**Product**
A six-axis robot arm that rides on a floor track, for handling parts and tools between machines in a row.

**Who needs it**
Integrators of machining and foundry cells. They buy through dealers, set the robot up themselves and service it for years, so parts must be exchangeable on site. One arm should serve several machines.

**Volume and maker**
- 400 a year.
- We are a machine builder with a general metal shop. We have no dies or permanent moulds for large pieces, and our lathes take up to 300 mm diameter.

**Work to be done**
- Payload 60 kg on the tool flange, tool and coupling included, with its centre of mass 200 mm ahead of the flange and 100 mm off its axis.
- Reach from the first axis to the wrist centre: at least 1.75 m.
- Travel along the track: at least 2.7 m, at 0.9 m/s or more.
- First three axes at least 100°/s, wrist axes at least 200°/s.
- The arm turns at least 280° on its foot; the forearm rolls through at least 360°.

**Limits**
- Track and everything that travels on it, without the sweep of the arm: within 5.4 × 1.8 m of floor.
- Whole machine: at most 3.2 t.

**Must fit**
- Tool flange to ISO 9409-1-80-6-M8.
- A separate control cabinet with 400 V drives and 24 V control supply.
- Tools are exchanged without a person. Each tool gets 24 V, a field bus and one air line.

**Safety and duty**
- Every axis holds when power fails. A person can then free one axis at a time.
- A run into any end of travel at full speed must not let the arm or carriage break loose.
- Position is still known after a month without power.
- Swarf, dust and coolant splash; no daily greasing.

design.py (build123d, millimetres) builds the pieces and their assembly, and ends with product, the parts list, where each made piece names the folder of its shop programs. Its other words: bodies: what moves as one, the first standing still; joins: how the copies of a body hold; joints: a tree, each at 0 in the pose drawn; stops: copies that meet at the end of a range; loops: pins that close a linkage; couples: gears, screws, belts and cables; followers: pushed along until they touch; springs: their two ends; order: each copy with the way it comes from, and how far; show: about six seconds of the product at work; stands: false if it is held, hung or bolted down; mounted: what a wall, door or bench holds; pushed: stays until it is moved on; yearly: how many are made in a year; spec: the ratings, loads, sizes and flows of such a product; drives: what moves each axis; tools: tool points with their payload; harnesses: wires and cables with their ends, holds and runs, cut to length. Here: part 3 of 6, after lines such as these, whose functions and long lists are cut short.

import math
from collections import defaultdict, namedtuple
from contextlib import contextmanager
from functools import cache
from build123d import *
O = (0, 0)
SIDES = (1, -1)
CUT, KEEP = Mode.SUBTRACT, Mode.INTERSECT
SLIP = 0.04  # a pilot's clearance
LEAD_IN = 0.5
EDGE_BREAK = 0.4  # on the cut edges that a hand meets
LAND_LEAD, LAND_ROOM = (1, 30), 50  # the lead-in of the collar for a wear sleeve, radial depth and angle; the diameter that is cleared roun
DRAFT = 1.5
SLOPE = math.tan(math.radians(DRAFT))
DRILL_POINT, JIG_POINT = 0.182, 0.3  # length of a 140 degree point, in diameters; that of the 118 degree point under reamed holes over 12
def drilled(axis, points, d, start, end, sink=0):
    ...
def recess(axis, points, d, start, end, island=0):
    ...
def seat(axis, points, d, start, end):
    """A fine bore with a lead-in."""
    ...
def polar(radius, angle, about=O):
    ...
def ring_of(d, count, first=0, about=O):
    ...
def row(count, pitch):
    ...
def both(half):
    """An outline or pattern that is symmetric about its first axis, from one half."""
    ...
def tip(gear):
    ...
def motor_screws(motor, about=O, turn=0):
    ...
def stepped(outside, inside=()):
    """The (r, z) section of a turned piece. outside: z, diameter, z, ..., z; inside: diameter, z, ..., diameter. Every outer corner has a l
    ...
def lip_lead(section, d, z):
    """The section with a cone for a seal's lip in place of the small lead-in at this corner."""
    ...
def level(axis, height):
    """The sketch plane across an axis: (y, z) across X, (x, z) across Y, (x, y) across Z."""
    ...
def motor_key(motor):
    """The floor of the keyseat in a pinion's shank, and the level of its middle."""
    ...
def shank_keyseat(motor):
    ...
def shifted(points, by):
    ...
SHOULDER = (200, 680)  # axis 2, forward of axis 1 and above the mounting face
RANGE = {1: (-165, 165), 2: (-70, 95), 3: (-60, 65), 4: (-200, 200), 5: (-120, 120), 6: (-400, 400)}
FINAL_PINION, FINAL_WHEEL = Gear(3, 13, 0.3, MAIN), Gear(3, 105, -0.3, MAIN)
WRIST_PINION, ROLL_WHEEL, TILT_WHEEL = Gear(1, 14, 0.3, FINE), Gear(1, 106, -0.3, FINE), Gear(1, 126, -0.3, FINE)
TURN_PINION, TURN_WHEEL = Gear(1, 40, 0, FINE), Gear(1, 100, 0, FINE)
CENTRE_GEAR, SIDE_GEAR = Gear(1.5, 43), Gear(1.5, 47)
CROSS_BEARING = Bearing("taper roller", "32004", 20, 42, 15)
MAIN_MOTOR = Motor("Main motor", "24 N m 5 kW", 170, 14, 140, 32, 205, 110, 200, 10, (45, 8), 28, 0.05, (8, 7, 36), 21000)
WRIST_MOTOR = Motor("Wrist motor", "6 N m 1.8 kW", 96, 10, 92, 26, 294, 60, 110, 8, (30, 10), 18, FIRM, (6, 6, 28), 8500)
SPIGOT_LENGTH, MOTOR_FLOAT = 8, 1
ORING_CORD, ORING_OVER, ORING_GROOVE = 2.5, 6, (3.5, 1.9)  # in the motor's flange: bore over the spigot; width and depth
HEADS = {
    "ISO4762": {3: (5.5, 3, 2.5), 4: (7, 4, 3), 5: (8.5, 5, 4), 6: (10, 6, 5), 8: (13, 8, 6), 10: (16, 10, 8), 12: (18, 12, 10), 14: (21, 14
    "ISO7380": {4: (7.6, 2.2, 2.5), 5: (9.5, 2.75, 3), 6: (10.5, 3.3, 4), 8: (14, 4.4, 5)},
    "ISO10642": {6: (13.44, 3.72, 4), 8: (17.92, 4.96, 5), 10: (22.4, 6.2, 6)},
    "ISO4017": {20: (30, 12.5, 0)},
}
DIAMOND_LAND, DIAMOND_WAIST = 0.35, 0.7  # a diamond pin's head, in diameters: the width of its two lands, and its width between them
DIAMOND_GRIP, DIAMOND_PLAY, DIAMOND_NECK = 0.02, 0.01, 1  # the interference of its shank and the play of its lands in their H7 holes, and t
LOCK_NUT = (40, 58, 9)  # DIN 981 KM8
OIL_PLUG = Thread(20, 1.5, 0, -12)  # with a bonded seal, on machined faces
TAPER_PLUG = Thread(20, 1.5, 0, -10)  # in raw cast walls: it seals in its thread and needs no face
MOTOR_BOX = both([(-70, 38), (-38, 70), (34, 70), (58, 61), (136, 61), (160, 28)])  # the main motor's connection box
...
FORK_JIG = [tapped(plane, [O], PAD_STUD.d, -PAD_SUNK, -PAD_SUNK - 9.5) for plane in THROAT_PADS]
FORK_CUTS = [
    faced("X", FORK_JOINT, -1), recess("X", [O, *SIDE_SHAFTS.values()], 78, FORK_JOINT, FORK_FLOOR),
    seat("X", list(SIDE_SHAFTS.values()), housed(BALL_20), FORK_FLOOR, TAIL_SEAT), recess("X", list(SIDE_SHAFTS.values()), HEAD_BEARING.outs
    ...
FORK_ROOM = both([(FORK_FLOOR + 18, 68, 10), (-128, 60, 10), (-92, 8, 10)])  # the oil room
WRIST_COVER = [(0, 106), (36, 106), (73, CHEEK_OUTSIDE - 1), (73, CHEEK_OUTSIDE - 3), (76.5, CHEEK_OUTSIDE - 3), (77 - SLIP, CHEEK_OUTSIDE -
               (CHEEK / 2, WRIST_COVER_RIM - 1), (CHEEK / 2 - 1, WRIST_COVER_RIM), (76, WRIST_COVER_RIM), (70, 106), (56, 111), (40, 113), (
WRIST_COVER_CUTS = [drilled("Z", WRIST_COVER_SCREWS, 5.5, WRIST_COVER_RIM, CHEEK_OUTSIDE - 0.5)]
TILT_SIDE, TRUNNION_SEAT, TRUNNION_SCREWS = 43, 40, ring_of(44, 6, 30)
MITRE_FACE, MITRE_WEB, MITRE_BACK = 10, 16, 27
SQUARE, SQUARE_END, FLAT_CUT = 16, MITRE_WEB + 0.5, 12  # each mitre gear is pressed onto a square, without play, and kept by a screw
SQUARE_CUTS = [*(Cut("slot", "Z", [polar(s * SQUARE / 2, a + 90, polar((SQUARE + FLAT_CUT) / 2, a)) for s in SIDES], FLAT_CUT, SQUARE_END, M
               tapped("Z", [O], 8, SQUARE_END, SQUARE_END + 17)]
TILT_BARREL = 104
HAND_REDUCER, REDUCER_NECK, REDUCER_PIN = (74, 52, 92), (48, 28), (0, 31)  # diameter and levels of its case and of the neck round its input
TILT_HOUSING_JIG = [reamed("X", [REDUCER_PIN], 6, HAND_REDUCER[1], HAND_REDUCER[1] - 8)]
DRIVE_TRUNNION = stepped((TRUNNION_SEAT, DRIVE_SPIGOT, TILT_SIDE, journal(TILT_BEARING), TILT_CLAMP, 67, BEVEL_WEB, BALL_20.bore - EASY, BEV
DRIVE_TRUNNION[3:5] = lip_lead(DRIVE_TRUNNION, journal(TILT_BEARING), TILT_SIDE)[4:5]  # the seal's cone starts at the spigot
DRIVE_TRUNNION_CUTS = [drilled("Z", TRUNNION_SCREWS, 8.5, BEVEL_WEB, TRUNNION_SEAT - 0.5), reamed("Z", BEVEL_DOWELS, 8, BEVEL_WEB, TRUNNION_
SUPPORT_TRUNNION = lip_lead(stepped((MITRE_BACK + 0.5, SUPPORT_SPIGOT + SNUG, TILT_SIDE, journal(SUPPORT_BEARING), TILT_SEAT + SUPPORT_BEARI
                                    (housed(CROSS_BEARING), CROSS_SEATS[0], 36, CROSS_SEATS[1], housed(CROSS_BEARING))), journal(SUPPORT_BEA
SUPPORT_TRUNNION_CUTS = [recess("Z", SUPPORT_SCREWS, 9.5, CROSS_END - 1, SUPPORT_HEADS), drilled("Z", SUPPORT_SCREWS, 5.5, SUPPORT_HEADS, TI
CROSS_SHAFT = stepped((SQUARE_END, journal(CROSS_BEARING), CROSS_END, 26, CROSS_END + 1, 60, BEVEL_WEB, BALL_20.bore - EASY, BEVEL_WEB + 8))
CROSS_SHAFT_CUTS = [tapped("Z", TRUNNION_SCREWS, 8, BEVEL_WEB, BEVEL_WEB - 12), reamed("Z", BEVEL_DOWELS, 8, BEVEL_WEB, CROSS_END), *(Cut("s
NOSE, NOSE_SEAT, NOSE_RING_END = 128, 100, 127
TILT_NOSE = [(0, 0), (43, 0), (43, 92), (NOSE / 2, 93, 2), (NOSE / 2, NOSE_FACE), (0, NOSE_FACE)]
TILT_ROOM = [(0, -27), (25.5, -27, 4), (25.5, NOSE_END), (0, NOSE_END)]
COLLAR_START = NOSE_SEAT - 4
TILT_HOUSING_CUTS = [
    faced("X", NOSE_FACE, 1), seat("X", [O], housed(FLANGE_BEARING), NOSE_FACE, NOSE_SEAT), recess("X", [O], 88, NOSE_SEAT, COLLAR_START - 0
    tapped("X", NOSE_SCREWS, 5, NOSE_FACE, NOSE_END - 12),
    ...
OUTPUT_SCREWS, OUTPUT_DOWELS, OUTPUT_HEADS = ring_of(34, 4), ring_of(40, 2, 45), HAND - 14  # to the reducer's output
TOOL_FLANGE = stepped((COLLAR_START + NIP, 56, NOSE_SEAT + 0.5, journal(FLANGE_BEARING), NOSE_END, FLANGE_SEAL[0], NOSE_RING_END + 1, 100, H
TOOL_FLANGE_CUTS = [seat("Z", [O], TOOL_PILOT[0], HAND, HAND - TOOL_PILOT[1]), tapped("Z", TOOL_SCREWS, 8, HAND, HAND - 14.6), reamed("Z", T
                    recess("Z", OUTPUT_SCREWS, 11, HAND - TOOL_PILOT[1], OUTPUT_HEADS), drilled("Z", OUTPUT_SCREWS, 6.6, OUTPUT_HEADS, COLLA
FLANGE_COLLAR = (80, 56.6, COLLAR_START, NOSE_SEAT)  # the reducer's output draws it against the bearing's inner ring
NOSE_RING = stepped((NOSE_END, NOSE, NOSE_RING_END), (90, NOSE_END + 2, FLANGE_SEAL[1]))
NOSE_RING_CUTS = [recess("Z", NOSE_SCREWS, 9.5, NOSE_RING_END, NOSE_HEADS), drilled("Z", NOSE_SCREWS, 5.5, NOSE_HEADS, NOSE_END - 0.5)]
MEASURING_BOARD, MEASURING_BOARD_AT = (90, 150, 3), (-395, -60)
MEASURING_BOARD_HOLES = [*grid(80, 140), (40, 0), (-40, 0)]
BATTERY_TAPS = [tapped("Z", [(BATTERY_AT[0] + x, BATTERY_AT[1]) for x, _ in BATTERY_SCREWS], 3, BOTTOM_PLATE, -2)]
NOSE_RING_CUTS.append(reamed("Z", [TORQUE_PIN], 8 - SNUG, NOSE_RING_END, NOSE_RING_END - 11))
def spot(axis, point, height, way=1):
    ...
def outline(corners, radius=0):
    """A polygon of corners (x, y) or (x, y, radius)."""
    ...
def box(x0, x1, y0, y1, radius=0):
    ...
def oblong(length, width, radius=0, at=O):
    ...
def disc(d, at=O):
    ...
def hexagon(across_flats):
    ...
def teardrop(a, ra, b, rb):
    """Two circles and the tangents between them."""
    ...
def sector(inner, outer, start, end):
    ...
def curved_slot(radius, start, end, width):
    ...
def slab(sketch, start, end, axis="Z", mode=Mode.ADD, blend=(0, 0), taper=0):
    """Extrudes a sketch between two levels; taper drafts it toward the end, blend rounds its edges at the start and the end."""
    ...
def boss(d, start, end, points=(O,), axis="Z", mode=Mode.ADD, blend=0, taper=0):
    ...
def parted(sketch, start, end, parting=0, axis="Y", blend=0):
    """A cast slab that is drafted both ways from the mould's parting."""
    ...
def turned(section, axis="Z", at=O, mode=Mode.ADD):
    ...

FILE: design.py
def machine(cuts):
    """Takes holes, threads, recesses, seats and keyseats out of the piece in hand."""
    for cut in cuts:
        r, depth = cut.d / 2, abs(cut.end - cut.start)
        if cut.kind == "face":
            continue
        if cut.kind == "slot":
            slab(teardrop(cut.points[0], r, cut.points[1], r), cut.start, cut.end, cut.axis, CUT)
            continue
        if cut.kind == "arc":
            slab(curved_slot(*cut.extra, cut.d), cut.start, cut.end, cut.axis, CUT)
            continue
        if cut.kind == "tap":
            core, under = cut.d - cut.extra, depth + 2 * cut.extra
            wall = [(r, 0), (r, -depth), (core / 2, -depth), (core / 2, -under), (0, -under - DRILL_POINT * core)]
        elif cut.kind == "ream":
            wall = [(r, 0), (r, -depth), (r - 0.03, -depth), (r - 0.03, -depth - 1), (0, -depth - 1 - (JIG_POINT if cut.d > 12 else DRILL_POINT) * (cut.d - 0.2))]
        elif cut.kind == "drill":
            wall = [*([(cut.extra / 2, 0), (r, r - cut.extra / 2)] if cut.extra else [(r, 0)]), (r, -depth), (0, -depth - DRILL_POINT * cut.d)]
        elif cut.kind == "land":
            rim, lead = r + LAND_ROOM / 2, LAND_LEAD[0]
            turned([(r - lead, cut.start), (rim, cut.start), (rim, cut.end), (r, cut.end), (r, cut.start - lead / math.tan(math.radians(LAND_LEAD[1])))], cut.axis, *cut.points, CUT)
            continue
        elif cut.kind == "seat":
            wall = [(r + LEAD_IN, 0), (r, -LEAD_IN), (r, -depth), (0, -depth)]
        else:
            wall = [(r, 0), (r, -depth), (cut.extra / 2, -depth)]
        with BuildPart(mode=Mode.PRIVATE) as tool:
            revolve(Plane.XZ * outline([(wall[-1][0], 0), *wall]), Axis.Z)
        add([spot(cut.axis, p, cut.start, cut.start - cut.end) * tool.part for p in cut.points], mode=CUT)


def flank(gear, teeth=None):
    """(radius, half the tooth's angle) at the root and at points of the involute, three for each arc."""
    m, z, pressure = gear.module, teeth or gear.teeth, math.radians(gear.pressure)
    base, foot, top = m * z / 2 * math.cos(pressure), m * (z / 2 - 1.25 + gear.shift), m * (z / 2 + 1.02 + gear.shift)

    def half(r):
        roll = math.acos(min(base / r, 1))
        return math.degrees((math.pi / 2 + 2 * gear.shift * math.tan(pressure) - gear.play / m) / z + math.tan(pressure) - pressure - math.tan(roll) + roll)

    low, count = max(base, foot), 4 if z < 30 else 2
    return [(r, half(r)) for r in (foot, *(low + (top - low) * (k / count) ** (1.5 if z < 30 else 1) for k in range(count + 1)))]


def flank_edges(points):
    foot = [Edge.make_line(*points[:2])] if math.dist(*points[:2]) > 0.001 else []
    return [*foot, *(Edge.make_three_point_arc(*points[k:k + 3]) for k in range(1, len(points) - 2, 2))]


def tooth_outline(gear):
    shape, step, edges = flank(gear), 360 / gear.teeth, []
    for k in range(gear.teeth):
        before, after, following = ([polar(r, n * step + s * a) for r, a in shape] for n, s in ((k, -1), (k, 1), (k + 1, -1)))
        edges += [*flank_edges(before), Edge.make_line(before[-1], after[-1]), *flank_edges(after)[::-1], Edge.make_line(after[0], following[0])]
    return Wire(edges)


def cut_teeth(gear, start, end):
    """Involute spur teeth, one of them on +x."""
    if gear.relief:
        ends = [Pos(0, 0, z) * tooth_outline(gear._replace(play=gear.play + less)) for z, less in ((start, 0), (end, gear.relief))]
        add(Solid.make_cylinder(tip(gear) / 2 + 1, end - start, level("Z", start)) - Solid.make_loft(ends, ruled=True), mode=CUT)
    else:
        slab(Face(Wire.make_circle(tip(gear) / 2 + 1), [tooth_outline(gear)]), start, end, mode=CUT)


def bevel_gear(gear, mate, face_width, web, back):
    """A straight bevel gear above its apex, with a gap on +x; its body lies between the levels web and back."""
    r, height = gear.module * gear.teeth / 2, gear.module * mate.teeth / 2
    cone, toe = math.atan2(r, height), 1 - face_width / math.hypot(r, height)
    virtual = gear.teeth / math.cos(cone)

    def heel(radius, angle=0, size=1):
        rise, across = polar(radius, angle, (-r / math.cos(cone), 0))
        return (size * (r + rise * math.cos(cone)), size * across, size * (height - rise * math.sin(cone)))

    shape = flank(gear, virtual)
    low, high = shape[0][0] - 1, shape[-1][0] - 0.1
    rim = [heel(radius, size=size)[::2] for radius, size in ((low, toe), (high, toe), (high, 1), (low, 1))]
    turned([(0, web), (rim[0][0], web), *rim, (rim[-1][0], back), (0, back)])
    sections = []
    for size in (toe - 0.01, 1.01):
        left, right = ([heel(radius, s * (180 / virtual - a), size) for radius, a in shape] for s in SIDES)
        mouth = heel(high + gear.module, size=size)
        sections.append(Wire([*flank_edges(left), Edge.make_line(left[-1], mouth), Edge.make_line(mouth, right[-1]), *flank_edges(right)[::-1], Edge.make_line(right[0], left[0])]))
    with PolarLocations(0, gear.teeth):
        add(Solid.make_loft(sections, ruled=True), mode=CUT)


def lathe_piece(section, cuts=(), teeth=None, keyway=None):
    with BuildPart() as piece:
        turned(section)
        machine(cuts)
        if keyway:
            slab(box(0, keyway[1], -keyway[0] / 2, keyway[0] / 2), min(p[1] for p in section), max(p[1] for p in section), mode=CUT)
        if teeth:
            cut_teeth(*teeth)
    return piece.part


def tube_piece(outside, bore, start, end, cuts=()):
    with BuildPart() as piece:
        boss(outside, start, end)
        boss(bore, start, end, mode=CUT)
        machine(cuts)
    return piece.part


def break_edges(faces):
    """Chamfers all round these faces of the piece in hand."""
    chamfer(faces.edges(), EDGE_BREAK)


def break_rims(faces):
    """Chamfers the outer edges of a casting's milled faces."""
    chamfer([edge for face in faces for edge in face.outer_wire().edges()], EDGE_BREAK)


def plate_piece(sketch, thickness, cuts=(), broken=False):
    with BuildPart() as piece:
        slab(sketch, 0, thickness)
        if broken:
            break_edges(piece.faces().filter_by(Plane.XY))
        machine(cuts)
    return piece.part


def bent_piece(fold, cuts=(), broken=False):
    """A strip with square bends whose inner radius is 1.5 thicknesses."""
    t, path = fold.thickness, [Vector(p) for p in fold.path]
    ways = [(b - a).normalized() for a, b in zip(path, path[1:])]
    normals = [Vector(-w.Y, w.X) * (t / 2) for w in ways]
    skins = []
    for s in SIDES:
        bends = [(*tuple(p + (m + n) * s)[:2], t * (2 - s * u.cross(v).Z / 2)) for p, m, n, u, v in zip(path[1:], normals, normals[1:], ways, ways[1:])]
        skins += [tuple(path[0] + normals[0] * s)[:2], *bends, tuple(path[-1] + normals[-1] * s)[:2]][::s]
    with BuildPart() as piece:
        slab(outline(skins), -fold.width / 2, fold.width / 2, "Y")
        if broken:
            break_edges(piece.faces().filter_by(lambda face: min(edge.length for edge in face.edges()) < 1.1 * t))
        machine(cuts)
    return piece.part


def finished(blank, cuts):
    with BuildPart() as piece:
        add(blank)
        machine(cuts)
    return piece.part


# ---------------------------------------------------------------- bought standard parts
@cache
def make_screw(standard, d, length):
    across, high, key = HEADS[standard][d]
    r, top = across / 2, 0 if standard == "ISO10642" else high
    head = {
        "ISO4762": [(d / 2, 0), (r, 0), (r, 0.9 * high), (0.9 * r, high)],
        "ISO7380": [(d / 2, 0), (r, 0), (r, 0.15 * high), (0.8 * r, 0.65 * high), (0.5 * r, high)],
        "ISO10642": [(d / 2, -high), (r, 0)],
        "ISO4017": [(d / 2, high)],
    }[standard]
    with BuildPart() as screw:
        turned([(0, -length), (d / 2 - LEAD_IN, -length), (d / 2, LEAD_IN - length), *head, (0, top)])
        if key:
            slab(hexagon(key), top, top - 0.55 * high, mode=CUT)
        else:
            slab(hexagon(across), 0, high)
    return screw.part


@cache
def make_ring(bore, outside, width):
    return lathe_piece(stepped((0, outside, width), (bore,)))


def make_diamond_pin(d, length, head=None):
    """A dowel with a round shank and a head that is relieved along x, so that it locates along y only."""
    land, shank = (DIAMOND_LAND * d / 2, d / 2 * math.sqrt(1 - DIAMOND_LAND ** 2)), length - (head or length / 2)
    with BuildPart() as pin:
        boss(d + DIAMOND_GRIP, 0, shank)
        boss(d - DIAMOND_NECK, shank, shank + DIAMOND_NECK)
        boss(d - DIAMOND_PLAY, shank + DIAMOND_NECK, length)
        for s in SIDES:
            slab(outline([(s * x, y) for x, y in both([(DIAMOND_WAIST * d / 2, 0), land, (d, d / 2)])]), shank, length, mode=CUT)
    return pin.part


@cache
def make_washer(bore, outside, thickness):
    return plate_piece(disc(outside), thickness, [drilled("Z", [O], bore, thickness, 0)])


@cache
def make_key(width, height, length):
    return plate_piece(teardrop(((width - length) / 2, 0), width / 2, ((length - width) / 2, 0), width / 2), height)


@cache
def make_seal(shaft, outside, width):
    """A rotary lip seal: its back on z = 0, its lip on the shaft."""
    section = [(0.25, 0), (1, 0), (1, 1), (0.75, 1), (0.75, 0.3), (0.4, 0.3), (0.4, 0.9), (0.2, 0.9), (0, 0.75), (0, 0.6), (0.25, 0.3)]
    return lathe_piece([(shaft / 2 + a * (outside - shaft) / 2, b * width) for a, b in section])


@cache
def make_o_ring(bore):
    with BuildPart() as ring:
        Torus((bore + ORING_CORD) / 2, ORING_CORD / 2)
    return ring.part


def raceway(bearing, play=0):
    """The parting between the rings; the row of balls or rollers is one ridge on the inner ring."""
    r, high, width = bearing.bore / 2, (bearing.outside - bearing.bore) / 2, bearing.width
    if bearing.kind == "taper roller":
        return [(r + 0.42 * high + play, 0), (r + 0.7 * high + play, width)]
    return [(r + a * high + play, b * width) for a, b in ((0.42, 0), (0.42, 0.2), (0.72, 0.4), (0.72, 0.6), (0.42, 0.8), (0.42, 1))]


@cache
def make_inner_ring(bearing):
    return lathe_piece([(bearing.bore / 2, 0), *raceway(bearing), (bearing.bore / 2, bearing.width)])


@cache
def make_outer_ring(bearing):
    return lathe_piece([(bearing.outside / 2, 0), *raceway(bearing, 0.05), (bearing.outside / 2, bearing.width)])


def make_lock_nut():
    with BuildPart() as nut:
        add(make_ring(*LOCK_NUT))
        with PolarLocations(LOCK_NUT[1] / 2, 4):
            Box(5, 6, 3 * LOCK_NUT[2], mode=CUT)
    return nut.part


def make_circlip():
    with BuildPart() as clip:
        add(make_washer(*CIRCLIP))
        slab(box(0, CIRCLIP[1], -CIRCLIP_GAP / 2, CIRCLIP_GAP / 2), 0, CIRCLIP[2], mode=CUT)
        boss(3.5, 0, CIRCLIP[2], CIRCLIP_HOLES, mode=CUT)
    return clip.part


def make_stop_pad(d=PAD[0], height=PAD[1]):
    return lathe_piece([(0, PAD_STUD.end), (PAD_STUD.d / 2, PAD_STUD.end), (PAD_STUD.d / 2, 0), (d / 2, 0), (d / 2, height, 2), (0, height)])


def make_back_pad():
    return make_stop_pad(*BACK_PAD)


def make_taper_plug():
    with BuildPart() as plug:
        turned(stepped((TAPER_PLUG.end, TAPER_PLUG.d, 0)))
        slab(hexagon(10), 0, -5, mode=CUT)
    return plug.part


def make_oil_plug():
    with BuildPart() as plug:
        turned(stepped((OIL_PLUG.end, OIL_PLUG.d, 0, 27, 4)))
        slab(hexagon(19), 4, 12)
    return plug.part


# ---------------------------------------------------------------- bought servo motors: flange face on z = 0, shaft toward -z
def motor_room(motor):
    """The stator's diameter, and the levels at which stator, brake and resolver start and end."""
    end = motor.length
    return motor.body - 16, (18, end - 64), (end - 62, end - 35), (end - 35, end - 22)

def make_motor_case(motor):
    half, flat = motor.body / 2, motor.body / 2 - motor.corner
    pilot, groove = (motor.spigot - SLIP) / 2, (motor.spigot + ORING_OVER) / 2
    with BuildPart() as case:
        slab(oblong(motor.flange, motor.flange, motor.plate), 0, motor.plate)
        turned([(0, -SPIGOT_LENGTH), (pilot - LEAD_IN, -SPIGOT_LENGTH), (pilot, LEAD_IN - SPIGOT_LENGTH), (pilot, 0), (0, 0)])
        turned([(groove, 0), (groove + ORING_GROOVE[0], 0), (groove + ORING_GROOVE[0], ORING_GROOVE[1]), (groove, ORING_GROOVE[1])], mode=CUT)
        slab(outline(both([(half, flat), (flat, half), (-flat, half), (-half, flat)]), 12), motor.plate, motor.length)
        if motor is MAIN_MOTOR:
            slab(outline(MOTOR_BOX, 12), MOTOR_BOX_START, motor.length)
            slab(box(-40, 132, -46, 46, 20), motor.length, motor.length - 20, mode=CUT)
            slab(box(74, 132, -46, 46, 20), motor.length, MOTOR_BOX_START + 6, mode=CUT)
            boss(26, MOTOR_BOX_START, MOTOR_BOX_START - SOCKET_LENGTH, MOTOR_SOCKETS)
            boss(5, motor.length, motor.length - 12, LID_SCREWS, mode=CUT)
            end = max(x for x, _ in MOTOR_BOX)
            slab(oblong(*BOX_COVER), end, end + 3, "X", blend=(0, 1.5))
            boss(MOTOR_PLUG[0], half, half + MOTOR_PLUG[1], [(0, 60)], "Y", blend=1.5)
        elif motor is WRIST_MOTOR:
            slab(outline(both([(half + 2, flat - 1), (flat - 1, half + 2), (1 - flat, half + 2), (-half - 2, flat - 1)])), motor.length - 66, motor.length - 6)
            slab(oblong(*WRIST_SOCKET[:2]), motor.length, motor.length + WRIST_SOCKET[2])
            boss(6, motor.length, motor.length - 14, WRIST_MOTOR_SCREWS, mode=CUT)
            slab(oblong(24, 32, 2, (0, 130)), half, half + RATING_PLATE, "X")
            boss(MOTOR_PLUG[0], half, half + MOTOR_PLUG[1], [(0, 170)], "X", blend=1.5)
        else:
            slab(box(*TRACK_TERMINALS[0]), *TRACK_TERMINALS[1:], blend=(4, 4))
            boss(26, TRACK_TERMINALS[1], TRACK_TERMINALS[1] - SOCKET_LENGTH, TRACK_SOCKETS)
            boss(motor.body - 8, motor.length, motor.length + 8, blend=5)
            slab(oblong(32, 64, 2, (0, 143)), -half, -half - RATING_PLATE, "X")
            boss(5, motor.plate + 12, motor.length - 12, [polar(shift, a + 90, polar((half + flat) / math.sqrt(2), a)) for a in range(45, 360, 90) for shift in row(3, 11)])  # cooling ribs
        boss(motor_room(motor)[0], 16, motor.length - 18, mode=CUT)
        boss(motor.nose[0] + 0.08, -SPIGOT_LENGTH, 16, mode=CUT)
        boss(motor.screw + 1, 0, motor.plate, motor_screws(motor), mode=CUT)
    return case.part


def make_motor_stator(motor):
    d, (start, end), _, _ = motor_room(motor)
    return lathe_piece(stepped((start, d - 10, start + 12, d, end - 12, d - 10, end), (0.6 * d,)))


def make_motor_brake(motor):
    d, _, (start, end), _ = motor_room(motor)
    return lathe_piece(stepped((start, d, end), (motor.nose[0] + 0.08,)))


def make_motor_resolver(motor):
    start, end = motor_room(motor)[3]
    return lathe_piece(stepped((start, motor.nose[0] + 27, end), (motor.nose[0] + 0.6,)))


def make_motor_rotor(motor):
    d, (start, end), _, (_, tail) = motor_room(motor)
    shaft, nose = motor.nose
    with BuildPart() as rotor:
        turned(stepped((-nose, shaft, start + 12, 0.6 * d - 2, end - 12, shaft, tail)))
        if motor.socket:
            width, height, _ = motor.key
            machine([seat("Z", [O], motor.socket, -nose, PINION_SHANK - nose)])
            slab(box(0, motor_key(motor)[0] + height + 0.3, -width / 2, width / 2), -nose, PINION_SHANK - nose, mode=CUT)
    return rotor.part


def make_motor_lid():
    return plate_piece(outline(MOTOR_BOX, 12), LID, [drilled("Z", LID_SCREWS, 5.5, LID, 0)])


def make_taper_outer_ring():
    slope = math.tan(math.radians(TAPER_ANGLE))
    with BuildPart() as ring:
        Cylinder(TAPER_OD / 2, TAPER_CW, align=(Align.CENTER, Align.CENTER, Align.MIN))
        fillet(ring.edges().filter_by(GeomType.CIRCLE).sort_by(Axis.Z)[0], TAPER_RO)
        Cone(0.04 - TAPER_APEX * slope, 0.04 + (TAPER_CW - TAPER_APEX) * slope, TAPER_CW, align=(Align.CENTER, Align.CENTER, Align.MIN), mode=Mode.SUBTRACT)
    return ring.part


def make_taper_inner_ring():
    half = math.radians(TAPER_ANGLE - TAPER_LEAN)  # the roller's own taper
    slope = math.tan(math.radians(TAPER_LEAN) - half)
    long = 0.68 * TAPER_B
    low, high = TAPER_T - 0.87 * TAPER_B, TAPER_T - 0.19 * TAPER_B  # the raceway lies between two ribs
    r_low, r_high = (low - TAPER_APEX) * slope + 0.05, (high - TAPER_APEX) * slope + 0.05
    cage = (TAPER_BORE + TAPER_OD) / 4 + 0.2 * TAPER_ROLLER
    flare = 0.41 * TAPER_B * math.tan(math.radians(TAPER_LEAN))
    with BuildPart() as ring:
        with Locations((0, 0, (low + high) / 2)):
            Cone(cage - flare, cage + flare, 0.82 * TAPER_B)
            Cone(cage - flare - 0.12 * TAPER_ROLLER, cage + flare - 0.12 * TAPER_ROLLER, 0.82 * TAPER_B, mode=Mode.SUBTRACT)
        with Locations(*[Rot(0, 0, 360 * k / TAPER_N) * Pos(0, 0, TAPER_APEX) * Rot(0, TAPER_LEAN, 0) * Pos(0, 0, TAPER_S) for k in range(TAPER_N)]):
            Cone((TAPER_S - long / 2) * math.tan(half), (TAPER_S + long / 2) * math.tan(half), long)
        with BuildSketch(Plane.XZ):
            Polygon((TAPER_BORE / 2, TAPER_T - TAPER_B), (r_low + 0.12 * TAPER_ROLLER, TAPER_T - TAPER_B), (r_low + 0.12 * TAPER_ROLLER, low), (r_low, low), (r_high, high),
                    (r_high + 0.35 * TAPER_ROLLER, high), (r_high + 0.35 * TAPER_ROLLER, TAPER_T), (TAPER_BORE / 2, TAPER_T), align=None)
        revolve(axis=Axis.Z)
        fillet(ring.edges().filter_by(GeomType.CIRCLE).group_by(Axis.Z)[-1].sort_by(SortBy.RADIUS)[0], TAPER_RI)
    return ring.part


def make_slewing_outer_ring():
    p, h, c = SLEWING_PITCH / 2, SLEWING_ROLLER * 0.707, SLEWING_B / 2
    with BuildPart() as ring:
        with BuildSketch(Plane.XZ):
            with BuildLine():  # the V is the rollers' track
                Polyline((p + 0.25, 0), (SLEWING_OD / 2, 0), (SLEWING_OD / 2, SLEWING_B), (p + 0.25, SLEWING_B), (p + 0.25, c + h), (p + 0.25 + h, c), (p + 0.25, c - h), close=True)
            make_face()
        revolve(axis=Axis.Z)
        chamfer(ring.edges().filter_by(GeomType.CIRCLE).group_by(SortBy.RADIUS)[-1], SLEWING_B * 0.05)
        with Locations((0, 0, SLEWING_B)):
            with PolarLocations(SLEWING_PCO / 2, SLEWING_N):
                CounterBoreHole(SLEWING_HOLE / 2, SLEWING_HEAD / 2, SLEWING_SINK)
    return ring.part


def make_slewing_inner_ring():
    p, h, c = SLEWING_PITCH / 2, SLEWING_ROLLER * 0.707, SLEWING_B / 2
    with BuildPart() as ring:
        with BuildSketch(Plane.XZ):
            with BuildLine():
                Polyline((SLEWING_D / 2, 0), (p - 0.25, 0), (p - 0.25, c - h), (p, c - h), (p + h, c), (p, c + h), (p - 0.25, c + h), (p - 0.25, SLEWING_B), (SLEWING_D / 2, SLEWING_B), close=True)
            make_face()
        revolve(axis=Axis.Z)
        chamfer(ring.edges().filter_by(GeomType.CIRCLE).group_by(SortBy.RADIUS)[0], SLEWING_B * 0.05)
        with PolarLocations(SLEWING_PCI / 2, SLEWING_N):
            Cylinder(SLEWING_TH / 2, 2 * SLEWING_B, mode=Mode.SUBTRACT)  # tapped through
    return ring.part


# ---------------------------------------------------------------- base and axis 1
def base_room():
    with BuildPart(mode=Mode.PRIVATE) as room:
        slab(outline(TAIL_ROOM), TAIL_WALL - TAIL_WIDTH / 2, TAIL_WIDTH / 2 - TAIL_WALL, "Y")
        boss(576, 96, BASE_TOP, mode=CUT)
        turned(BASE_ROOM)
        slab(oblong(*PANEL_WINDOW), 0, -30, PANEL)
        slab(bottom_outline(2), 0, BASE_RIM)
        slab(teardrop(EARTH_STUD, 14, (EARTH_STUD[0], TAIL_WIDTH / 2 - TAIL_WALL), 18), EARTH_FACE, EARTH_FACE - 16, mode=CUT)
    return room.part


@cache
def base_casting():
    half = TAIL_WIDTH / 2
    with BuildPart(mode=Mode.PRIVATE) as tail:
        slab(outline(BASE_TAIL), -half - 5, half + 5, "Y")
        slab(box(-600, 0, -half - 3, half + 3), BASE_RIM, BASE_TOP, mode=KEEP, taper=DRAFT)
        fillet([e for e in tail.edges() if abs(e.center().Y) > half - 5 and e.center().Z > BASE_RIM + 1 and e.center().X < BASE_TAIL[0][0] - 1], 6)
    with BuildPart() as base:
        turned(BASE_DRUM)
        add(tail.part)
        for x, y in BASE_FEET:
            foot = teardrop((x, y), 39, (0.78 * x, 0.72 * y), 58)
            slab(foot, BASE_RIM, FOOT_HEIGHT - 2, blend=(0, 6), taper=DRAFT)
            slab(foot, BASE_RIM, 0, taper=DRAFT)
        boss(46, BASE_RIM, FOOT_HEIGHT, BASE_FEET, taper=DRAFT)
        slab(oblong(90, 44, 10), -20, 0, SWITCH_PAD)
        add(base_room(), mode=CUT)
        slab(sector(STOP_AT[0], 308, -15, 15), 100, BASE_TOP - 14)
        slab(teardrop(STOP_AT, 38, (286, 0), 24), STOP_SEAT[0], STOP_SEAT[1] - 12, taper=DRAFT)
        turned(BASE_WELL, mode=CUT)
        slab(curved_slot(STOP_AT[0], *STOP_POCKET), BASE_TOP, STOP_SEAT[0], mode=CUT, taper=DRAFT)
        turned([(190, 120), (201.5, 120), (200.5, SEAL_LAND[0]), (192, SEAL_LAND[0])])  # the land of the outer seal
        boss(276, 120, SLEW_PILOT, taper=DRAFT)
        boss(38, DRAIN_WELL[1] + 18, DRAIN_FACE, [BASE_DRAIN], "Y", blend=2)
        boss(22, 126, BASE_DRAIN[1] - 8, [DRAIN_WELL], mode=CUT, taper=DRAFT)
        boss(98, 90, SLEW_PILOT, mode=CUT)
        boss(14, 8 - half, half - 8, [BASE_TIE], "Y")
        boss(12, BASE_TIE[0], BASE_TIE[0] - 40, [(y, BASE_TIE[1]) for y in BASE_LANES], "X", blend=3)
    return base.part


def make_base():
    return finished(base_casting(), BASE_CUTS + BASE_JIG)


def bottom_outline(more=0):
    return disc(2 * (310 + more)).fuse(box(-524 - more, 0, -232 - more, 232 + more, 8)).clean().face()


def make_wear_sleeve():
    return lathe_piece(WEAR_SLEEVE)


def make_bottom_plate():
    return plate_piece(bottom_outline(), BOTTOM_PLATE, [drilled("Z", points, d, BOTTOM_PLATE, 0) for points, d in (
        (BOTTOM_SCREWS, 6.6), (shifted(MEASURING_BOARD_HOLES, MEASURING_BOARD_AT), 3.4))] + BATTERY_TAPS)


def make_guide_sleeve():
    return lathe_piece(GUIDE_SLEEVE)


def make_stop_pin():
    return lathe_piece(STOP_PIN)


@cache
def carrier_casting():
    with BuildPart() as carrier:
        for end in (SEAM, CARRIER_FLANGE):
            boss(COLUMN, CAM_RING_HEIGHT, end, taper=DRAFT)
            slab(teardrop(IDLER_1, 147, MOTOR_1, 44), CAM_RING_HEIGHT, end, taper=DRAFT)
        boss(466, CARRIER_FLANGE, CARRIER_FOOT, taper=DRAFT)
        slab(disc(COLUMN - 2) & box(-COLUMN, -220, -STOP_LUG[0] / 2, STOP_LUG[0] / 2), CARRIER_FLANGE, STOP_LUG[1], taper=DRAFT)  # the lug that meets the stop pin
        turned(CARRIER_ROOM, mode=CUT)
    return carrier.part


def make_bearing_carrier():
    return finished(carrier_casting(), CARRIER_CUTS + CARRIER_JIG)


def make_cam_ring():
    with BuildPart() as ring:
        with BuildSketch(Plane.XZ.rotated((0, 0, CAM_RING_ARC[0]))):
            with Locations(((COLUMN + CAM_RING[0]) / 2 + CAM_GAP, CAM_FOOT + CAM_RING[1] / 2)):
                Rectangle(*CAM_RING)
        revolve(axis=Axis.Z, revolution_arc=CAM_RING_ARC[1])
        machine(CAM_RING_HOLES)
    return ring.part


def make_ring_gear():
    with BuildPart() as gear:
        for shoulder in RING_GEAR:
            boss(*shoulder)
        boss(RING_GEAR_BORE, RING_GEAR_SPIGOT, RING_GEAR_TEETH[2], mode=CUT)
        machine(RING_GEAR_CUTS)
        cut_teeth(*RING_GEAR_TEETH)
    return gear.part


def make_slewing_pinion_shaft():
    return lathe_piece(SLEW_SHAFT, SHAFT_KEYSEAT, SLEW_SHAFT_TEETH)


def make_first_wheel():
    return lathe_piece(FIRST_WHEEL_BLANK, teeth=WHEEL_TEETH, keyway=WHEEL_KEYWAY)


def make_long_motor_pinion():
    return lathe_piece(LONG_PINION, shank_keyseat(MAIN_MOTOR), LONG_PINION_TEETH)


def make_cable_tube():
    return lathe_piece(CABLE_TUBE)


def make_tie_bracket():
    return bent_piece(TIE_BRACKET, TIE_BRACKET_HOLES)


# ---------------------------------------------------------------- gearbox housing, axes 2 and 3
def pod_outline(less=0):
    return teardrop(O, POD_RADIUS - less, (LOBE, 0), LOBE_RADIUS - less)


def column_room():
    right, left = COLUMN_SIDES
    with BuildPart(mode=Mode.PRIVATE) as room:
        slab(outline(COLUMN_ROOM), right + COLUMN_WALL, left - COLUMN_WALL, "Y")
        slab(outline(POD_ROOM), right + COLUMN_WALL, POD_FACE[-1] - COLUMN_WALL, "Y")
        slab(outline(POD_ROOM), POD_FACE[1] + COLUMN_WALL, left - COLUMN_WALL, "Y")
        boss(COLUMN - 52, SEAM, COLUMN_TOP, mode=KEEP, taper=DRAFT)
        boss(112, SEAM, DECK, [IDLER_1], mode=CUT)
        boss(244, SEAM, GEAR_ROOF, [IDLER_1])
    return room.part


@cache
def housing_casting():
    right, left = COLUMN_SIDES
    with BuildPart() as housing:
        boss(COLUMN, SEAM, COLUMN_TOP, blend=18, taper=DRAFT)
        slab(outline(COLUMN_SIDE_VIEW), right - 5, left + 5, "Y", KEEP)
        slab(box(-COLUMN, COLUMN, right - 3, left + 3), SEAM, COLUMN_TOP, mode=KEEP, taper=DRAFT)
        slab(outline(COLUMN_SADDLE), POD_FACE[-1], POD_FACE[1], "Y", CUT)
        boss(COLUMN, SEAM, SEAM + 26, taper=DRAFT)
        slab(teardrop(IDLER_1, 147, MOTOR_1, 44), SEAM, DECK - 2, blend=(0, 8), taper=DRAFT)
        slab(oblong(180, 180, 21, MOTOR_1), SEAM + 20, MOTOR_1_FACE, blend=(10, 0), taper=DRAFT)
        boss(SYNC_LUG[1], SEAM, SYNC_LUG[2], [SYNC_LUG[0]], blend=4, taper=DRAFT)
        boss(96, DECK - 10, DECK_PAD - 2, [IDLER_1], blend=5, taper=DRAFT)
        slab(box(-240, 110, -88, 82, 16), DECK - 10, DECK_PAD, taper=DRAFT)
        slab(box(-238, -116, -86, 34, 16), DECK_PAD - 1, BRACKET_SEAT, taper=DRAFT)
        boss(35, COLUMN_SIDES[0] + 5, LEVEL_FACE, [LEVEL_PLUG], "Y", blend=1)
        for radii, angles in (((ARM_BUFFER[0] + 1, 300), ARM_STOP_RIB), ((ARM_BUFFER[1] + 2, ARM_BUFFER[1] + 18), (ARM_STOP_FACES[0], ARM_STOP_RIB[0] + 1))):  # the rib, and a shelf under the rear pad
            slab(Pos(*SHOULDER) * sector(*radii, *angles), POD_FACE[1] + 14, ARM_BUFFER_SIDES[1], "Y")
        for side, pod in POD.items():
            slab(pod_outline(), POD_SEAM, 0, pod, blend=(0, 12), taper=DRAFT)
            lug = POD_FACE[side] + side * 52
            slab(outline(LIFTING_LUG), lug, lug + side * 26, "Y", blend=(4, 4))
            boss(34, lug, lug + side * 26, [LIFTING_EYE], "Y", CUT)
            slab(pod_outline(POD_RIM), POD_SEAM, 20, pod, CUT, blend=(0, 8), taper=DRAFT)
            boss(264, 10, POD_WALL + 3, axis=pod)
            boss(100, 10, CUP_BOSS, [IDLER], pod)
        add(column_room(), mode=CUT)
        slab(oblong(130, 130, 30, MOTOR_1), TOWER_FLOOR, MOTOR_1_FACE - 28, mode=CUT, blend=(6, 6))
        boss(MAIN_MOTOR.spigot - 6, TOWER_FLOOR + 10, MOTOR_1_FACE, [MOTOR_1], mode=CUT)
    return housing.part


def make_gearbox_housing():
    return finished(housing_casting(), HOUSING_CUTS + HOUSING_JIG)


def cover_room():
    with BuildPart(mode=Mode.PRIVATE) as room:
        turned(COVER_HOLLOW)
        boss(114, COVER_CROWN, COVER_ROOF, [IDLER], mode=CUT, taper=DRAFT)
        boss(42, COVER_CROWN, 152, OIL_PLUGS, mode=CUT, taper=DRAFT)
        boss(24, COVER_CROWN, 176, EQUIPMENT_HOLES, mode=CUT, taper=DRAFT)
        slab(pod_outline(POD_RIM), POD_SEAM, COVER_ROOF, taper=DRAFT)
    return room.part


@cache
def cover_casting():
    with BuildPart() as cover:
        slab(pod_outline(), POD_SEAM, COVER_TOP, blend=(0, 16), taper=DRAFT)
        turned(COVER_DOME)
        slab(oblong(172, 172, 26, POD_MOTOR), POD_SEAM + 20, MOTOR_FACE, taper=DRAFT)
        slab(outline(both([(140, 38), (226, 72)])), COVER_ROOF, MOTOR_FACE - 1, blend=(0, 4), taper=12)
        boss(80, COVER_ROOF, 164, [(IDLER[0] - 2, 0)], blend=6, taper=DRAFT)
        boss(56, 160, 166, [(IDLER[0] - 4, 0)], blend=1, taper=DRAFT)
        boss(20, 190, COVER_CROWN - 1, EQUIPMENT_HOLES, taper=DRAFT)
        add(cover_room(), mode=CUT)
    return cover.part


def make_shoulder_cover():
    with BuildPart() as cover:
        add(finished(cover_casting(), COVER_CUTS))
        break_rims(face for face in cover.faces().filter_by(Plane.XY) if round(face.center().Z, 2) in (POD_SEAM, MOTOR_FACE))
    return cover.part


def arm_buffer_moulding():
    web, inner, outer = ARM_BUFFER_SIDES
    with BuildPart() as buffer:
        slab(Pos(*SHOULDER) * sector(*ARM_BUFFER, *ARM_STOP_FACES), web, outer, "Y")
        slab(Pos(*SHOULDER) * sector(ARM_BUFFER[0] - 1, ARM_BUFFER[1] + 1, *ARM_STOP_RIB), inner, outer, "Y", CUT)
    return buffer.part


def make_arm_buffer():
    return finished(arm_buffer_moulding(), ARM_BUFFER_HOLES)


def make_shoulder_hub():
    return lathe_piece(HUB, HUB_CUTS)


def make_hub_spacer():
    return lathe_piece(HUB_SPACER)


def make_clamp_ring():
    return lathe_piece(CLAMP_RING, CLAMP_RING_CUTS)


def make_output_gear():
    with BuildPart() as gear:
        add(tube_piece(tip(FINAL_WHEEL), OUTPUT_GEAR_BORE, *OUTPUT_TEETH[1:], [*OUTPUT_GEAR_CUTS, OUTPUT_GEAR_DOWELS]))
        cut_teeth(*OUTPUT_TEETH)
    return gear.part


def make_arm_centre_pin():
    return lathe_piece(ARM_PIN)


def make_crank_centre_pin():
    return lathe_piece(CRANK_PIN, CRANK_PIN_CUTS)


def make_pinion_shaft():
    return lathe_piece(PINION_SHAFT, SHAFT_KEYSEAT, PINION_SHAFT_TEETH)


def make_motor_pinion():
    return lathe_piece(MOTOR_PINION_BLANK, shank_keyseat(MAIN_MOTOR), MOTOR_PINION_TEETH)


# ---------------------------------------------------------------- lower arm, linkage and balancer
def across(at, angle):
    """A section through the lower arm, slanted at this angle."""
    x, z = polar(1, angle)
    return Plane((at[0], 0, at[1]), (x, 0, z), (-z, 0, x))


def arm_shell(wall=0):
    """The lower arm's bevelled box, or with a wall the room inside it."""
    sections, ridge = [], 90 * SLOPE  # front and back are drafted from the parting line
    for z, rear, front, right, left, *bevels in ARM_ROWS:
        x0, x1, y0, y1, a, b = rear + wall, front - wall, right + wall, left - wall, *(bevel - wall / 2 for bevel in bevels)
        corners = [(x0, y0 + a, a / 2), (x0 + a, y0, a / 2), (x1 - b, y0), (x1, y0 + b), (x1 + ridge, 0, 0), (x1, y1 - b), (x1 - b, y1), (x0 + a, y1, a / 2), (x0, y1 - a, a / 2), (x0 - ridge, 0, 0)]
        sections.append(level("Z", z) * outline(corners, 0.8 * b))
    with BuildPart(mode=Mode.PRIVATE) as shell:
        loft(sections, ruled=True)
        for s, side in zip((-1, 1), ARM_ROWS[4][3:5]):
            ramp = [(-wall / 2, side - s * (wall - 0.2)), (HEAD_STEP[2] - wall / 2, s * (ARM_NECK - wall)), (400, s * (ARM_NECK - wall)), (400, s * 130), (-wall / 2, s * 130)]
            slab(outline(ramp), -300, 300, across(*HEAD_STEP[:2]), CUT)
    return shell.part

@cache
def lower_arm_casting():
    low, high = ARM_ROWS[0][4], ARM_ROWS[2][4] - 0.2
    with BuildPart(mode=Mode.PRIVATE) as facet:
        slab(outline([(-FOOT_FACET[2], low), (0, high), (50, high), (50, low)]), -150, 150, across(*FOOT_FACET[:2]))
        slab(box(*FACET_ENDS, 150, 400), high, low, "Y", KEEP, taper=-20)
    with BuildPart() as arm:
        add(arm_shell())
        add(facet.part)
        for side, s in zip(DAMPER_SIDES, SIDES):
            boss(42, side + s * 40, side, DAMPER_SCREWS, "Y", taper=DRAFT)
            boss(30, side + s * 6, side, ARM_PADS, "Y", taper=DRAFT)
        boss(BACK_PAD[0] + 8, -50, BACK_PAD_FACE, [BACK_PAD_AT], "X", taper=10)
        add(arm_shell(ARM_WALL) & Solid.make_box(400, 400, 660, Plane((-200, -200, 150))), mode=CUT)
        parted(disc(FOOT + 3), *FOOT_SIDES, blend=12)
        parted(disc(HEAD + 3, ELBOW), -HEAD_SIDE, HEAD_SIDE)
        boss(FOOT - 2 * ARM_WALL - 4, *FOOT_ROOM, axis="Y", mode=CUT)
        slab(box(-50, 156, 0, 190), *FOOT_ROOM, "Y", CUT)
        slab(outline(FOOT_MOUTH), *FOOT_ROOM, "Y", CUT)
        slab(outline(ROD_RELIEF), FOOT_ROOM[0] + 1, FOOT_FACES[0], "Y", CUT, taper=-DRAFT)
        slab(box(*FOOT_WINDOW), 0, FOOT, "X", CUT)
        slab(teardrop(*ARM_SLOT), 0, DAMPER_SIDES[1], "Y", CUT)
        slab(outline(HEAD_MOUTH), -HEAD_ROOM, HEAD_ROOM, "Y", CUT)
        boss(HUB_SEAL[0], 55, FOOT_FACES[1], axis="Y")
        boss(120, FOOT_FACES[0], -62, axis="Y", blend=6)
        boss(70, FOOT_FACES[0], -62, axis="Y", mode=CUT)
        boss(80, FOOT_ROOM[1], BALANCER_Y + EYE_STANDOFF, [BALANCER_PIN], "Y")
        boss(50, FOOT_SIDES[0], FOOT_ROOM[0], [BALANCER_PIN], "Y", CUT)  # the way in for the washer and the screw of the balancer's pin
        for s, end, face in zip((-1, 1), RANGE[2], ARM_STOP_FACES):
            slab(outline([(r, s * t, *rest) for r, t, *rest in ARM_LUG]).rotate(Axis.Z, face + end + s * OVERRUN), *ARM_LUG_SIDES, "Y", taper=DRAFT)
        boss(16, -96, 106, ARM_TIES, "Y")
        for x, z in ARM_TIES:
            boss(12, z, z + 40, [(x - 1, HARNESS_LANE)], blend=3)
    return arm.part


def make_lower_arm():
    return finished(lower_arm_casting(), LOWER_ARM_CUTS)


def damper_moulding():
    inner, outer = DAMPER_REACH
    with BuildPart() as damper:
        slab(outline(both([(outer, DAMPER_HALF + DAMPER_LEG, 14), (-18, DAMPER_HALF + DAMPER_LEG, 2), (-18, DAMPER_HALF, 2), (inner, DAMPER_HALF, 6)])), -DAMPER_HEIGHT / 2, DAMPER_HEIGHT / 2)
    return damper.part


def make_damper():
    return finished(damper_moulding(), DAMPER_HOLES)


@cache
def parallel_arm_casting():
    back, front = CRANK_SIDES
    with BuildPart() as arm:
        slab(outline(CRANK_WEB), front - 4, back + 4, "Y", taper=DRAFT)
        boss(190, front - 4, back, axis="Y", taper=DRAFT)
        boss(160, front - 4, front, axis="Y", taper=DRAFT)
        boss(80, front - 4, front, [ROD_PIN], "Y", taper=DRAFT)
        slab(outline(WEIGHT_PAD, 20), front - 4, back, "Y", taper=DRAFT)
        for field in PAD_FIELDS:
            slab(outline(field, 5), front - 4, front - 1, "Y", taper=5)
    return arm.part


def make_parallel_arm():
    return finished(parallel_arm_casting(), PARALLEL_ARM_CUTS)


def weight_outline():
    return outline(WEIGHT, 22)


def make_counterweight():
    return plate_piece(weight_outline(), WEIGHT_THICKNESS, COUNTERWEIGHT_CUTS, broken=True)


def rod_outline(width, short=0):
    line = [(ROD_LINE[0][0] - short / 5, ROD_LINE[0][1] + short, short / 8), *((x, z, 150) for x, z in ROD_LINE[1:-1]), (ROD_LINE[-1][0] - short / 16, ROD_LINE[-1][1] - short, short / 8)]
    return outline([(x + s * width / 2, z, r) for s in SIDES for x, z, r in line[::s]])


@cache
def tie_rod_casting():
    with BuildPart() as rod:
        slab(rod_outline(ROD_WIDTH), 0, ROD_THICKNESS / 2, "Y", blend=(0, 4), taper=DRAFT)
        slab(outline(ROD_NOSE), 0, ROD_THICKNESS / 2 - 2, "Y", taper=DRAFT)
        slab(outline(NOSE_POCKET, 3), ROD_THICKNESS / 2 - 2, 8, "Y", CUT, taper=5)
        slab(rod_outline(ROD_WIDTH - 22, 60), ROD_THICKNESS / 2, 8, "Y", CUT, blend=(0, 4), taper=5)
        boss(EYE, 0, EYE_WIDTH / 2, [O, ELBOW], "Y", taper=DRAFT)
        boss(LINK_SEAL[1] - 6, EYE_WIDTH / 2, 0, [O, ELBOW], "Y", CUT, taper=2)
        mirror(about=Plane.XZ)
    return rod.part


def make_tie_rod():
    return finished(tie_rod_casting(), TIE_ROD_CUTS)


def make_link_pin():
    return lathe_piece(LINK_PIN, LINK_PIN_CUTS)


def make_eye_ring():
    return lathe_piece(EYE_RING)


def make_link_washer():
    return lathe_piece(LINK_WASHER, LINK_WASHER_CUTS)


@cache
def balancer_eye_casting():
    with BuildPart() as eye:
        boss(EYE - 6, 0, EYE_WIDTH / 2, axis="Y", taper=DRAFT)
        slab(outline([(24.5, 0), (24, EYE_WIDTH / 2 - 1), (-24, EYE_WIDTH / 2 - 1), (-24.5, 0)]), 0, EYE_NECK)
        boss(LINK_SEAL[1] - 6, EYE_WIDTH / 2, 0, axis="Y", mode=CUT, taper=2)
        mirror(about=Plane.XZ)
    return eye.part


def make_balancer_eye():
    return finished(balancer_eye_casting(), BALANCER_EYE_CUTS)


def make_balancer_tube():
    return lathe_piece(BALANCER_TUBE)


def make_balancer_rear_cap():
    return lathe_piece(REAR_CAP)


def make_balancer_front_cap():
    return lathe_piece(FRONT_CAP)


def make_piston_rod():
    return lathe_piece(PISTON_ROD)


def make_spring_plate():
    return lathe_piece(PISTON, PISTON_CUTS)


def make_balancer_spring():
    with BuildPart() as spring:
        boss(SPRING["outer"], 0, SPRING_FITTED)
        boss(SPRING["outer"] - 2 * SPRING["wire"], 0, SPRING_FITTED, mode=CUT)
    return spring.part


@cache
def balancer_bracket_casting():
    with BuildPart() as bracket:
        (x, y), (length, width) = BRACKET_PAD, BRACKET_SOLE
        parted(box(x - length / 2, x + length / 2, BRACKET_SEAT - 10, BRACKET_SEAT + BRACKET_FOOT + 3, 4), y - width / 2, y + width / 2, y)
        split(bisect_by=level("Z", BRACKET_SEAT))
        parted(outline(BRACKET_WEB), BRACKET_FACE - 3, BRACKET_FACE - 39, y, blend=5)
        parted(disc(92, BALANCER_PIVOT), BRACKET_FACE, BRACKET_FACE - 42, y)
    return bracket.part


def make_balancer_bracket():
    return finished(balancer_bracket_casting(), BALANCER_BRACKET_CUTS)


# ---------------------------------------------------------------- upper arm
@cache
def arm_housing_casting():
    back, front = CRANK_SIDES
    with BuildPart() as housing:
        parted(outline(EAR_SIDE_VIEW), -EAR_OUTSIDE, EAR_OUTSIDE)
        slab(outline(EAR_PLAN), -100, 200, mode=KEEP)
        slab(outline(EAR_END_VIEW), -100, 300, "X", KEEP)
        parted(outline(EAR_STOP), 12 - EAR_OUTSIDE, EAR_OUTSIDE - 12, blend=3)
        parted(disc(120), -EAR_OUTSIDE, EAR_OUTSIDE)
        slab(outline(EAR_GAP), -100, 300, "X", CUT)
        slab(box(166, 300, -100, 100), -EAR_OUTSIDE, EAR_OUTSIDE, "Y", CUT)
        turned(BARREL, "X", AXIS_4)
        turned(GEAR_CASE, "X", CASE_CENTRE)
        parted(oblong(92, 68, 13, SIDE_PAD), -SIDE_PAD_FACE, SIDE_PAD_FACE, blend=3)
        for at, y in SIDE_BOSSES.items():
            parted(disc(30, at), -y, y, blend=2)
        slab(outline(LEVER), front - 3, back + 3, "Y", blend=(0, 6), taper=DRAFT)
        slab(outline(LEVER_PANEL, 8), front - 3, front - 3 - LEVER_PANEL_DEPTH, "Y", CUT, blend=(0, 3), taper=5)
        boss(92, front, back, [ROD_PIN], "Y", taper=DRAFT)
        boss(52, 0, -ROLL_STOP_BOSS, [ROLL_STOP], "Y", blend=2, taper=DRAFT)
        turned(BARREL_ROOM, "X", AXIS_4, CUT)
        turned(CASE_ROOM, "X", CASE_CENTRE, CUT)
        turned([(62, CASE_FLOOR), (80, CASE_FLOOR), (80, BARREL_NECK), (62, BARREL_NECK)], "X", AXIS_4)
        boss(40, CASE_FLOOR, -28, [IDLER_4_SEAT], "X")
        boss(19, CASE_END, -62, CASE_SCREWS + CASE_DOWELS, "X")
        boss(HEAD + 12, -EAR_INSIDE, EAR_INSIDE, axis="Y", mode=CUT)
    return housing.part


def make_arm_housing():
    with BuildPart() as housing:
        add(finished(arm_housing_casting(), ARM_HOUSING_CUTS + ARM_HOUSING_JIG))
        across_arm = housing.faces().filter_by(Plane.XZ).sort_by(Axis.Y)
        joint = housing.faces().filter_by(Plane.YZ).filter_by_position(Axis.X, CASE_END - 0.1, CASE_END + 0.1)
        break_rims([across_arm[0], across_arm[-1], *joint])
    return housing.part


def make_elbow_shaft():
    return lathe_piece(ELBOW_SHAFT)


def make_elbow_cap():
    return lathe_piece(ELBOW_CAP)


def make_motor_plate():
    with BuildPart() as plate:
        boss(CASE_DIAMETER, CASE_END, WRIST_MOTOR_FACE, [PLATE_CENTRE])
        break_edges(plate.faces().filter_by(Plane.XY))
        machine(MOTOR_PLATE_CUTS)
    return plate.part


def make_tube_gear():
    return lathe_piece(TUBE_GEAR, [*TUBE_GEAR_CUTS, TUBE_GEAR_DOWELS], TUBE_GEAR_TEETH)


def make_tube_pinion_shaft():
    return lathe_piece(TUBE_PINION_SHAFT, teeth=TUBE_PINION_TEETH)


def make_roll_wheel():
    return lathe_piece(ROLL_WHEEL_BLANK, teeth=(ROLL_WHEEL, *WHEEL_PLANE[4]))


def make_tilt_wheel():
    return lathe_piece(TILT_WHEEL_BLANK, DRIVE_PIN_SEATS[5], (TILT_WHEEL, *WHEEL_PLANE[5]))


def make_turn_wheel():
    return lathe_piece(TURN_WHEEL_BLANK, DRIVE_PIN_SEATS[6], (TURN_WHEEL, *WHEEL_PLANE[6]))


def make_roll_pinion():
    return lathe_piece(WRIST_PINIONS[4], shank_keyseat(WRIST_MOTOR), WRIST_PINION_TEETH[4])


def make_tilt_pinion():
    return lathe_piece(WRIST_PINIONS[5], shank_keyseat(WRIST_MOTOR), WRIST_PINION_TEETH[5])


def make_turn_pinion():
    return lathe_piece(WRIST_PINIONS[6], shank_keyseat(WRIST_MOTOR), WRIST_PINION_TEETH[6])


def rear_plate_screws():
    return [polar(y, 90 + MOTOR_TURN[n], at) for n, at in WRIST_MOTORS.items() for _, y in WRIST_MOTOR_SCREWS]


def make_rear_plate():
    return plate_piece(outline(REAR_OUTLINE, 26), REAR_PLATE, [
        *REAR_PLATE_TAPS, drilled("Z", rear_plate_screws(), 6.6, REAR_PLATE, 0), drilled("Z", list(WRIST_MOTORS.values()), 44, REAR_PLATE, 0),
        *(drilled("Z", [at], hole, REAR_PLATE, 0) for at, (_, hole) in GROMMETS.items())])


def make_grommet(bore, hole):
    return lathe_piece(stepped((-2, hole + 3, 0, hole, REAR_PLATE, hole + 3, REAR_PLATE + 2), (bore,)))


def rear_cover_casting():
    with BuildPart(mode=Mode.PRIVATE) as room:
        slab(Face(outline(REAR_OUTLINE, 26).outer_wire().offset_2d(-REAR_WALL)), 0, REAR_WALL - REAR_DEPTH, blend=(0, 8), taper=2)
        for y, z in REAR_SCREWS:
            slab(teardrop((y, z), 9, (1.22 * y, 1.22 * z), 5), -REAR_DEPTH, 0, mode=CUT, taper=DRAFT)
    with BuildPart() as cover:
        slab(outline(REAR_OUTLINE, 26), 0, -REAR_DEPTH, blend=(0, 13), taper=2)
        add(room.part, mode=CUT)
    return cover.part


def make_rear_cover():
    return finished(rear_cover_casting(), REAR_COVER_CUTS)


def make_forearm_tube():
    return lathe_piece(FOREARM_TUBE, FOREARM_TUBE_CUTS + STOP_KEYSEAT)


def make_stop_ring():
    return lathe_piece(STOP_RING_BLANK, STOP_RING_CUTS)


def make_roll_pad():
    flank = Rot(0, 0, 180 - STOP_SWING) * box(0, STOP_RING[1], -STOP_RING[1], -STOP_KEY[0] / 2)
    with BuildPart() as pad:
        slab((curved_slot(*ROLL_POCKET) & flank) - disc(2 * PAD_INSIDE), -STOP_KEY[2] / 2, STOP_KEY[2] / 2)
    return pad.part


def make_roll_stop_pin():
    return lathe_piece(ROLL_PIN, ROLL_PIN_CUTS)


def make_forearm_flange():
    return lathe_piece(FOREARM_FLANGE, FOREARM_FLANGE_CUTS)


def drive_shaft(outside, bore, start, end):
    """The section of a wrist drive shaft; its front end goes through the seals."""
    return [*lip_lead(stepped((start, outside, end)), outside, end)[:-2], (bore / 2, end), (bore / 2, start)]


def make_tilt_drive_shaft():
    return lathe_piece(drive_shaft(*TILT_SHAFT), DRIVE_PIN_HOLES[5] + INNER_SEAL_SEATS)


def make_turn_drive_shaft():
    return lathe_piece(drive_shaft(*TURN_SHAFT), DRIVE_PIN_HOLES[6])


def make_tilt_centre_gear():
    return lathe_piece(TILT_CENTRE_GEAR, teeth=(CENTRE_GEAR, *FRONT_PLANE[5]))


def make_turn_centre_gear():
    return lathe_piece(TURN_CENTRE_GEAR, teeth=(CENTRE_GEAR, *FRONT_PLANE[6]))


def make_tilt_side_gear():
    return lathe_piece(SIDE_GEARS[5], teeth=(SIDE_GEAR, *FRONT_PLANE[5]), keyway=SIDE_KEYWAY)


def make_turn_side_gear():
    return lathe_piece(SIDE_GEARS[6], teeth=(SIDE_GEAR, *FRONT_PLANE[6]), keyway=SIDE_KEYWAY)

# ---------------------------------------------------------------- wrist
@cache
def wrist_fork_casting():
    with BuildPart() as fork:
        loft([level("X", x) * outline(both([(w / 2, (h - SLOPE * w) / 2, r), (0, h / 2), (-w / 2, (h - SLOPE * w) / 2, r)])) for x, w, h, r in FORK_ROWS])
        turned([(0, FORK_JOINT), (WRIST_FLANGE / 2, FORK_JOINT), (WRIST_FLANGE / 2, FORK_JOINT + 26, 6), (0, FORK_JOINT + 32)], "X")
        parted(disc(CHEEK + 4), -CHEEK_OUTSIDE, CHEEK_OUTSIDE)
        slab(outline(FORK_THROAT), -CHEEK_INSIDE, CHEEK_INSIDE, "Y", CUT)
        slab(outline(FORK_ROOM), -42, 42, "Y", CUT, blend=(8, 8))
        boss(30, FORK_JOINT, FORK_FLOOR + 24, ring_of(92, 2, 90), "X", CUT)  # the core's prints, and the oil's way to the spur gears
        for s in SIDES:
            turned([(CHEEK_BOSS / 2, s * CHEEK_FLOOR), (CHEEK_ROOM / 2, s * CHEEK_FLOOR, 3), (CHEEK_ROOM / 2, s * CHEEK_OUTSIDE), (0, s * CHEEK_OUTSIDE), (0, s * TILT_CLAMP), (CHEEK_BOSS / 2, s * TILT_CLAMP)], "Y", mode=CUT)
            limit = polar(1, s * RANGE[5][1])
            boss(NOSE + 6, 200, CHEEK / 2 + 0.5, axis=Plane((0, 0, 0), (0, 1, 0), (limit[0], 0, limit[1])), mode=CUT, blend=3)  # room for the nose at the ends of axis 5
        for s, plane in zip(SIDES, THROAT_PADS):
            slab(teardrop(O, PAD[0] / 2 + 1.5, (0, s * 14), PAD[0] / 2 + 1.5), 2, -PAD_SUNK, plane, CUT)
    return fork.part


def make_wrist_fork():
    return finished(wrist_fork_casting(), FORK_CUTS + FORK_JIG)


def make_wrist_cover():
    return lathe_piece(WRIST_COVER, WRIST_COVER_CUTS)


@cache
def tilt_housing_casting():
    with BuildPart() as housing:
        parted(disc(TILT_BARREL + 2), -TILT_SIDE, TILT_SIDE)
        turned(TILT_NOSE, "X")
        parted(outline(both([(0, 49), (100, 52)])), -30, 30, blend=10)
        turned(TILT_ROOM, "X", mode=CUT)
    return housing.part


def make_tilt_housing():
    return finished(tilt_housing_casting(), TILT_HOUSING_CUTS + TILT_HOUSING_JIG)


def make_pinion_spacer():
    return lathe_piece(PINION_SPACER)


def make_drive_trunnion():
    return lathe_piece(DRIVE_TRUNNION, DRIVE_TRUNNION_CUTS)


def make_support_trunnion():
    return lathe_piece(SUPPORT_TRUNNION, SUPPORT_TRUNNION_CUTS)


def make_cross_shaft():
    return lathe_piece(CROSS_SHAFT, CROSS_SHAFT_CUTS + SQUARE_CUTS)


def make_tool_flange():
    return lathe_piece(TOOL_FLANGE, TOOL_FLANGE_CUTS)


def make_flange_collar():
    return tube_piece(*FLANGE_COLLAR)


def make_nose_ring():
    return lathe_piece(NOSE_RING, NOSE_RING_CUTS)


def make_reducer_case():
    (d, start, end), (neck, tail) = HAND_REDUCER, REDUCER_NECK
    return lathe_piece(stepped((tail, neck, start, d, end), (25.08, start + 9, 66.08)), [recess("Z", [REDUCER_PIN], 6, start, start + 8.5)])


def make_reducer_input():
    return lathe_piece(stepped((SQUARE_END, CROSS_BEARING.bore, MITRE_BACK, 25, HAND_REDUCER[1] + 9.05, 30, HAND_REDUCER[1] + 11, 21, 80)), SQUARE_CUTS)


def make_reducer_output():
    return lathe_piece(stepped((HAND_REDUCER[1] + 11.05, 66, COLLAR_START), (21.08, 80.5, 0)),
                       [recess("Z", OUTPUT_SCREWS, 6, COLLAR_START, COLLAR_START - 12), recess("Z", OUTPUT_DOWELS, 8, COLLAR_START, COLLAR_START - 9)])
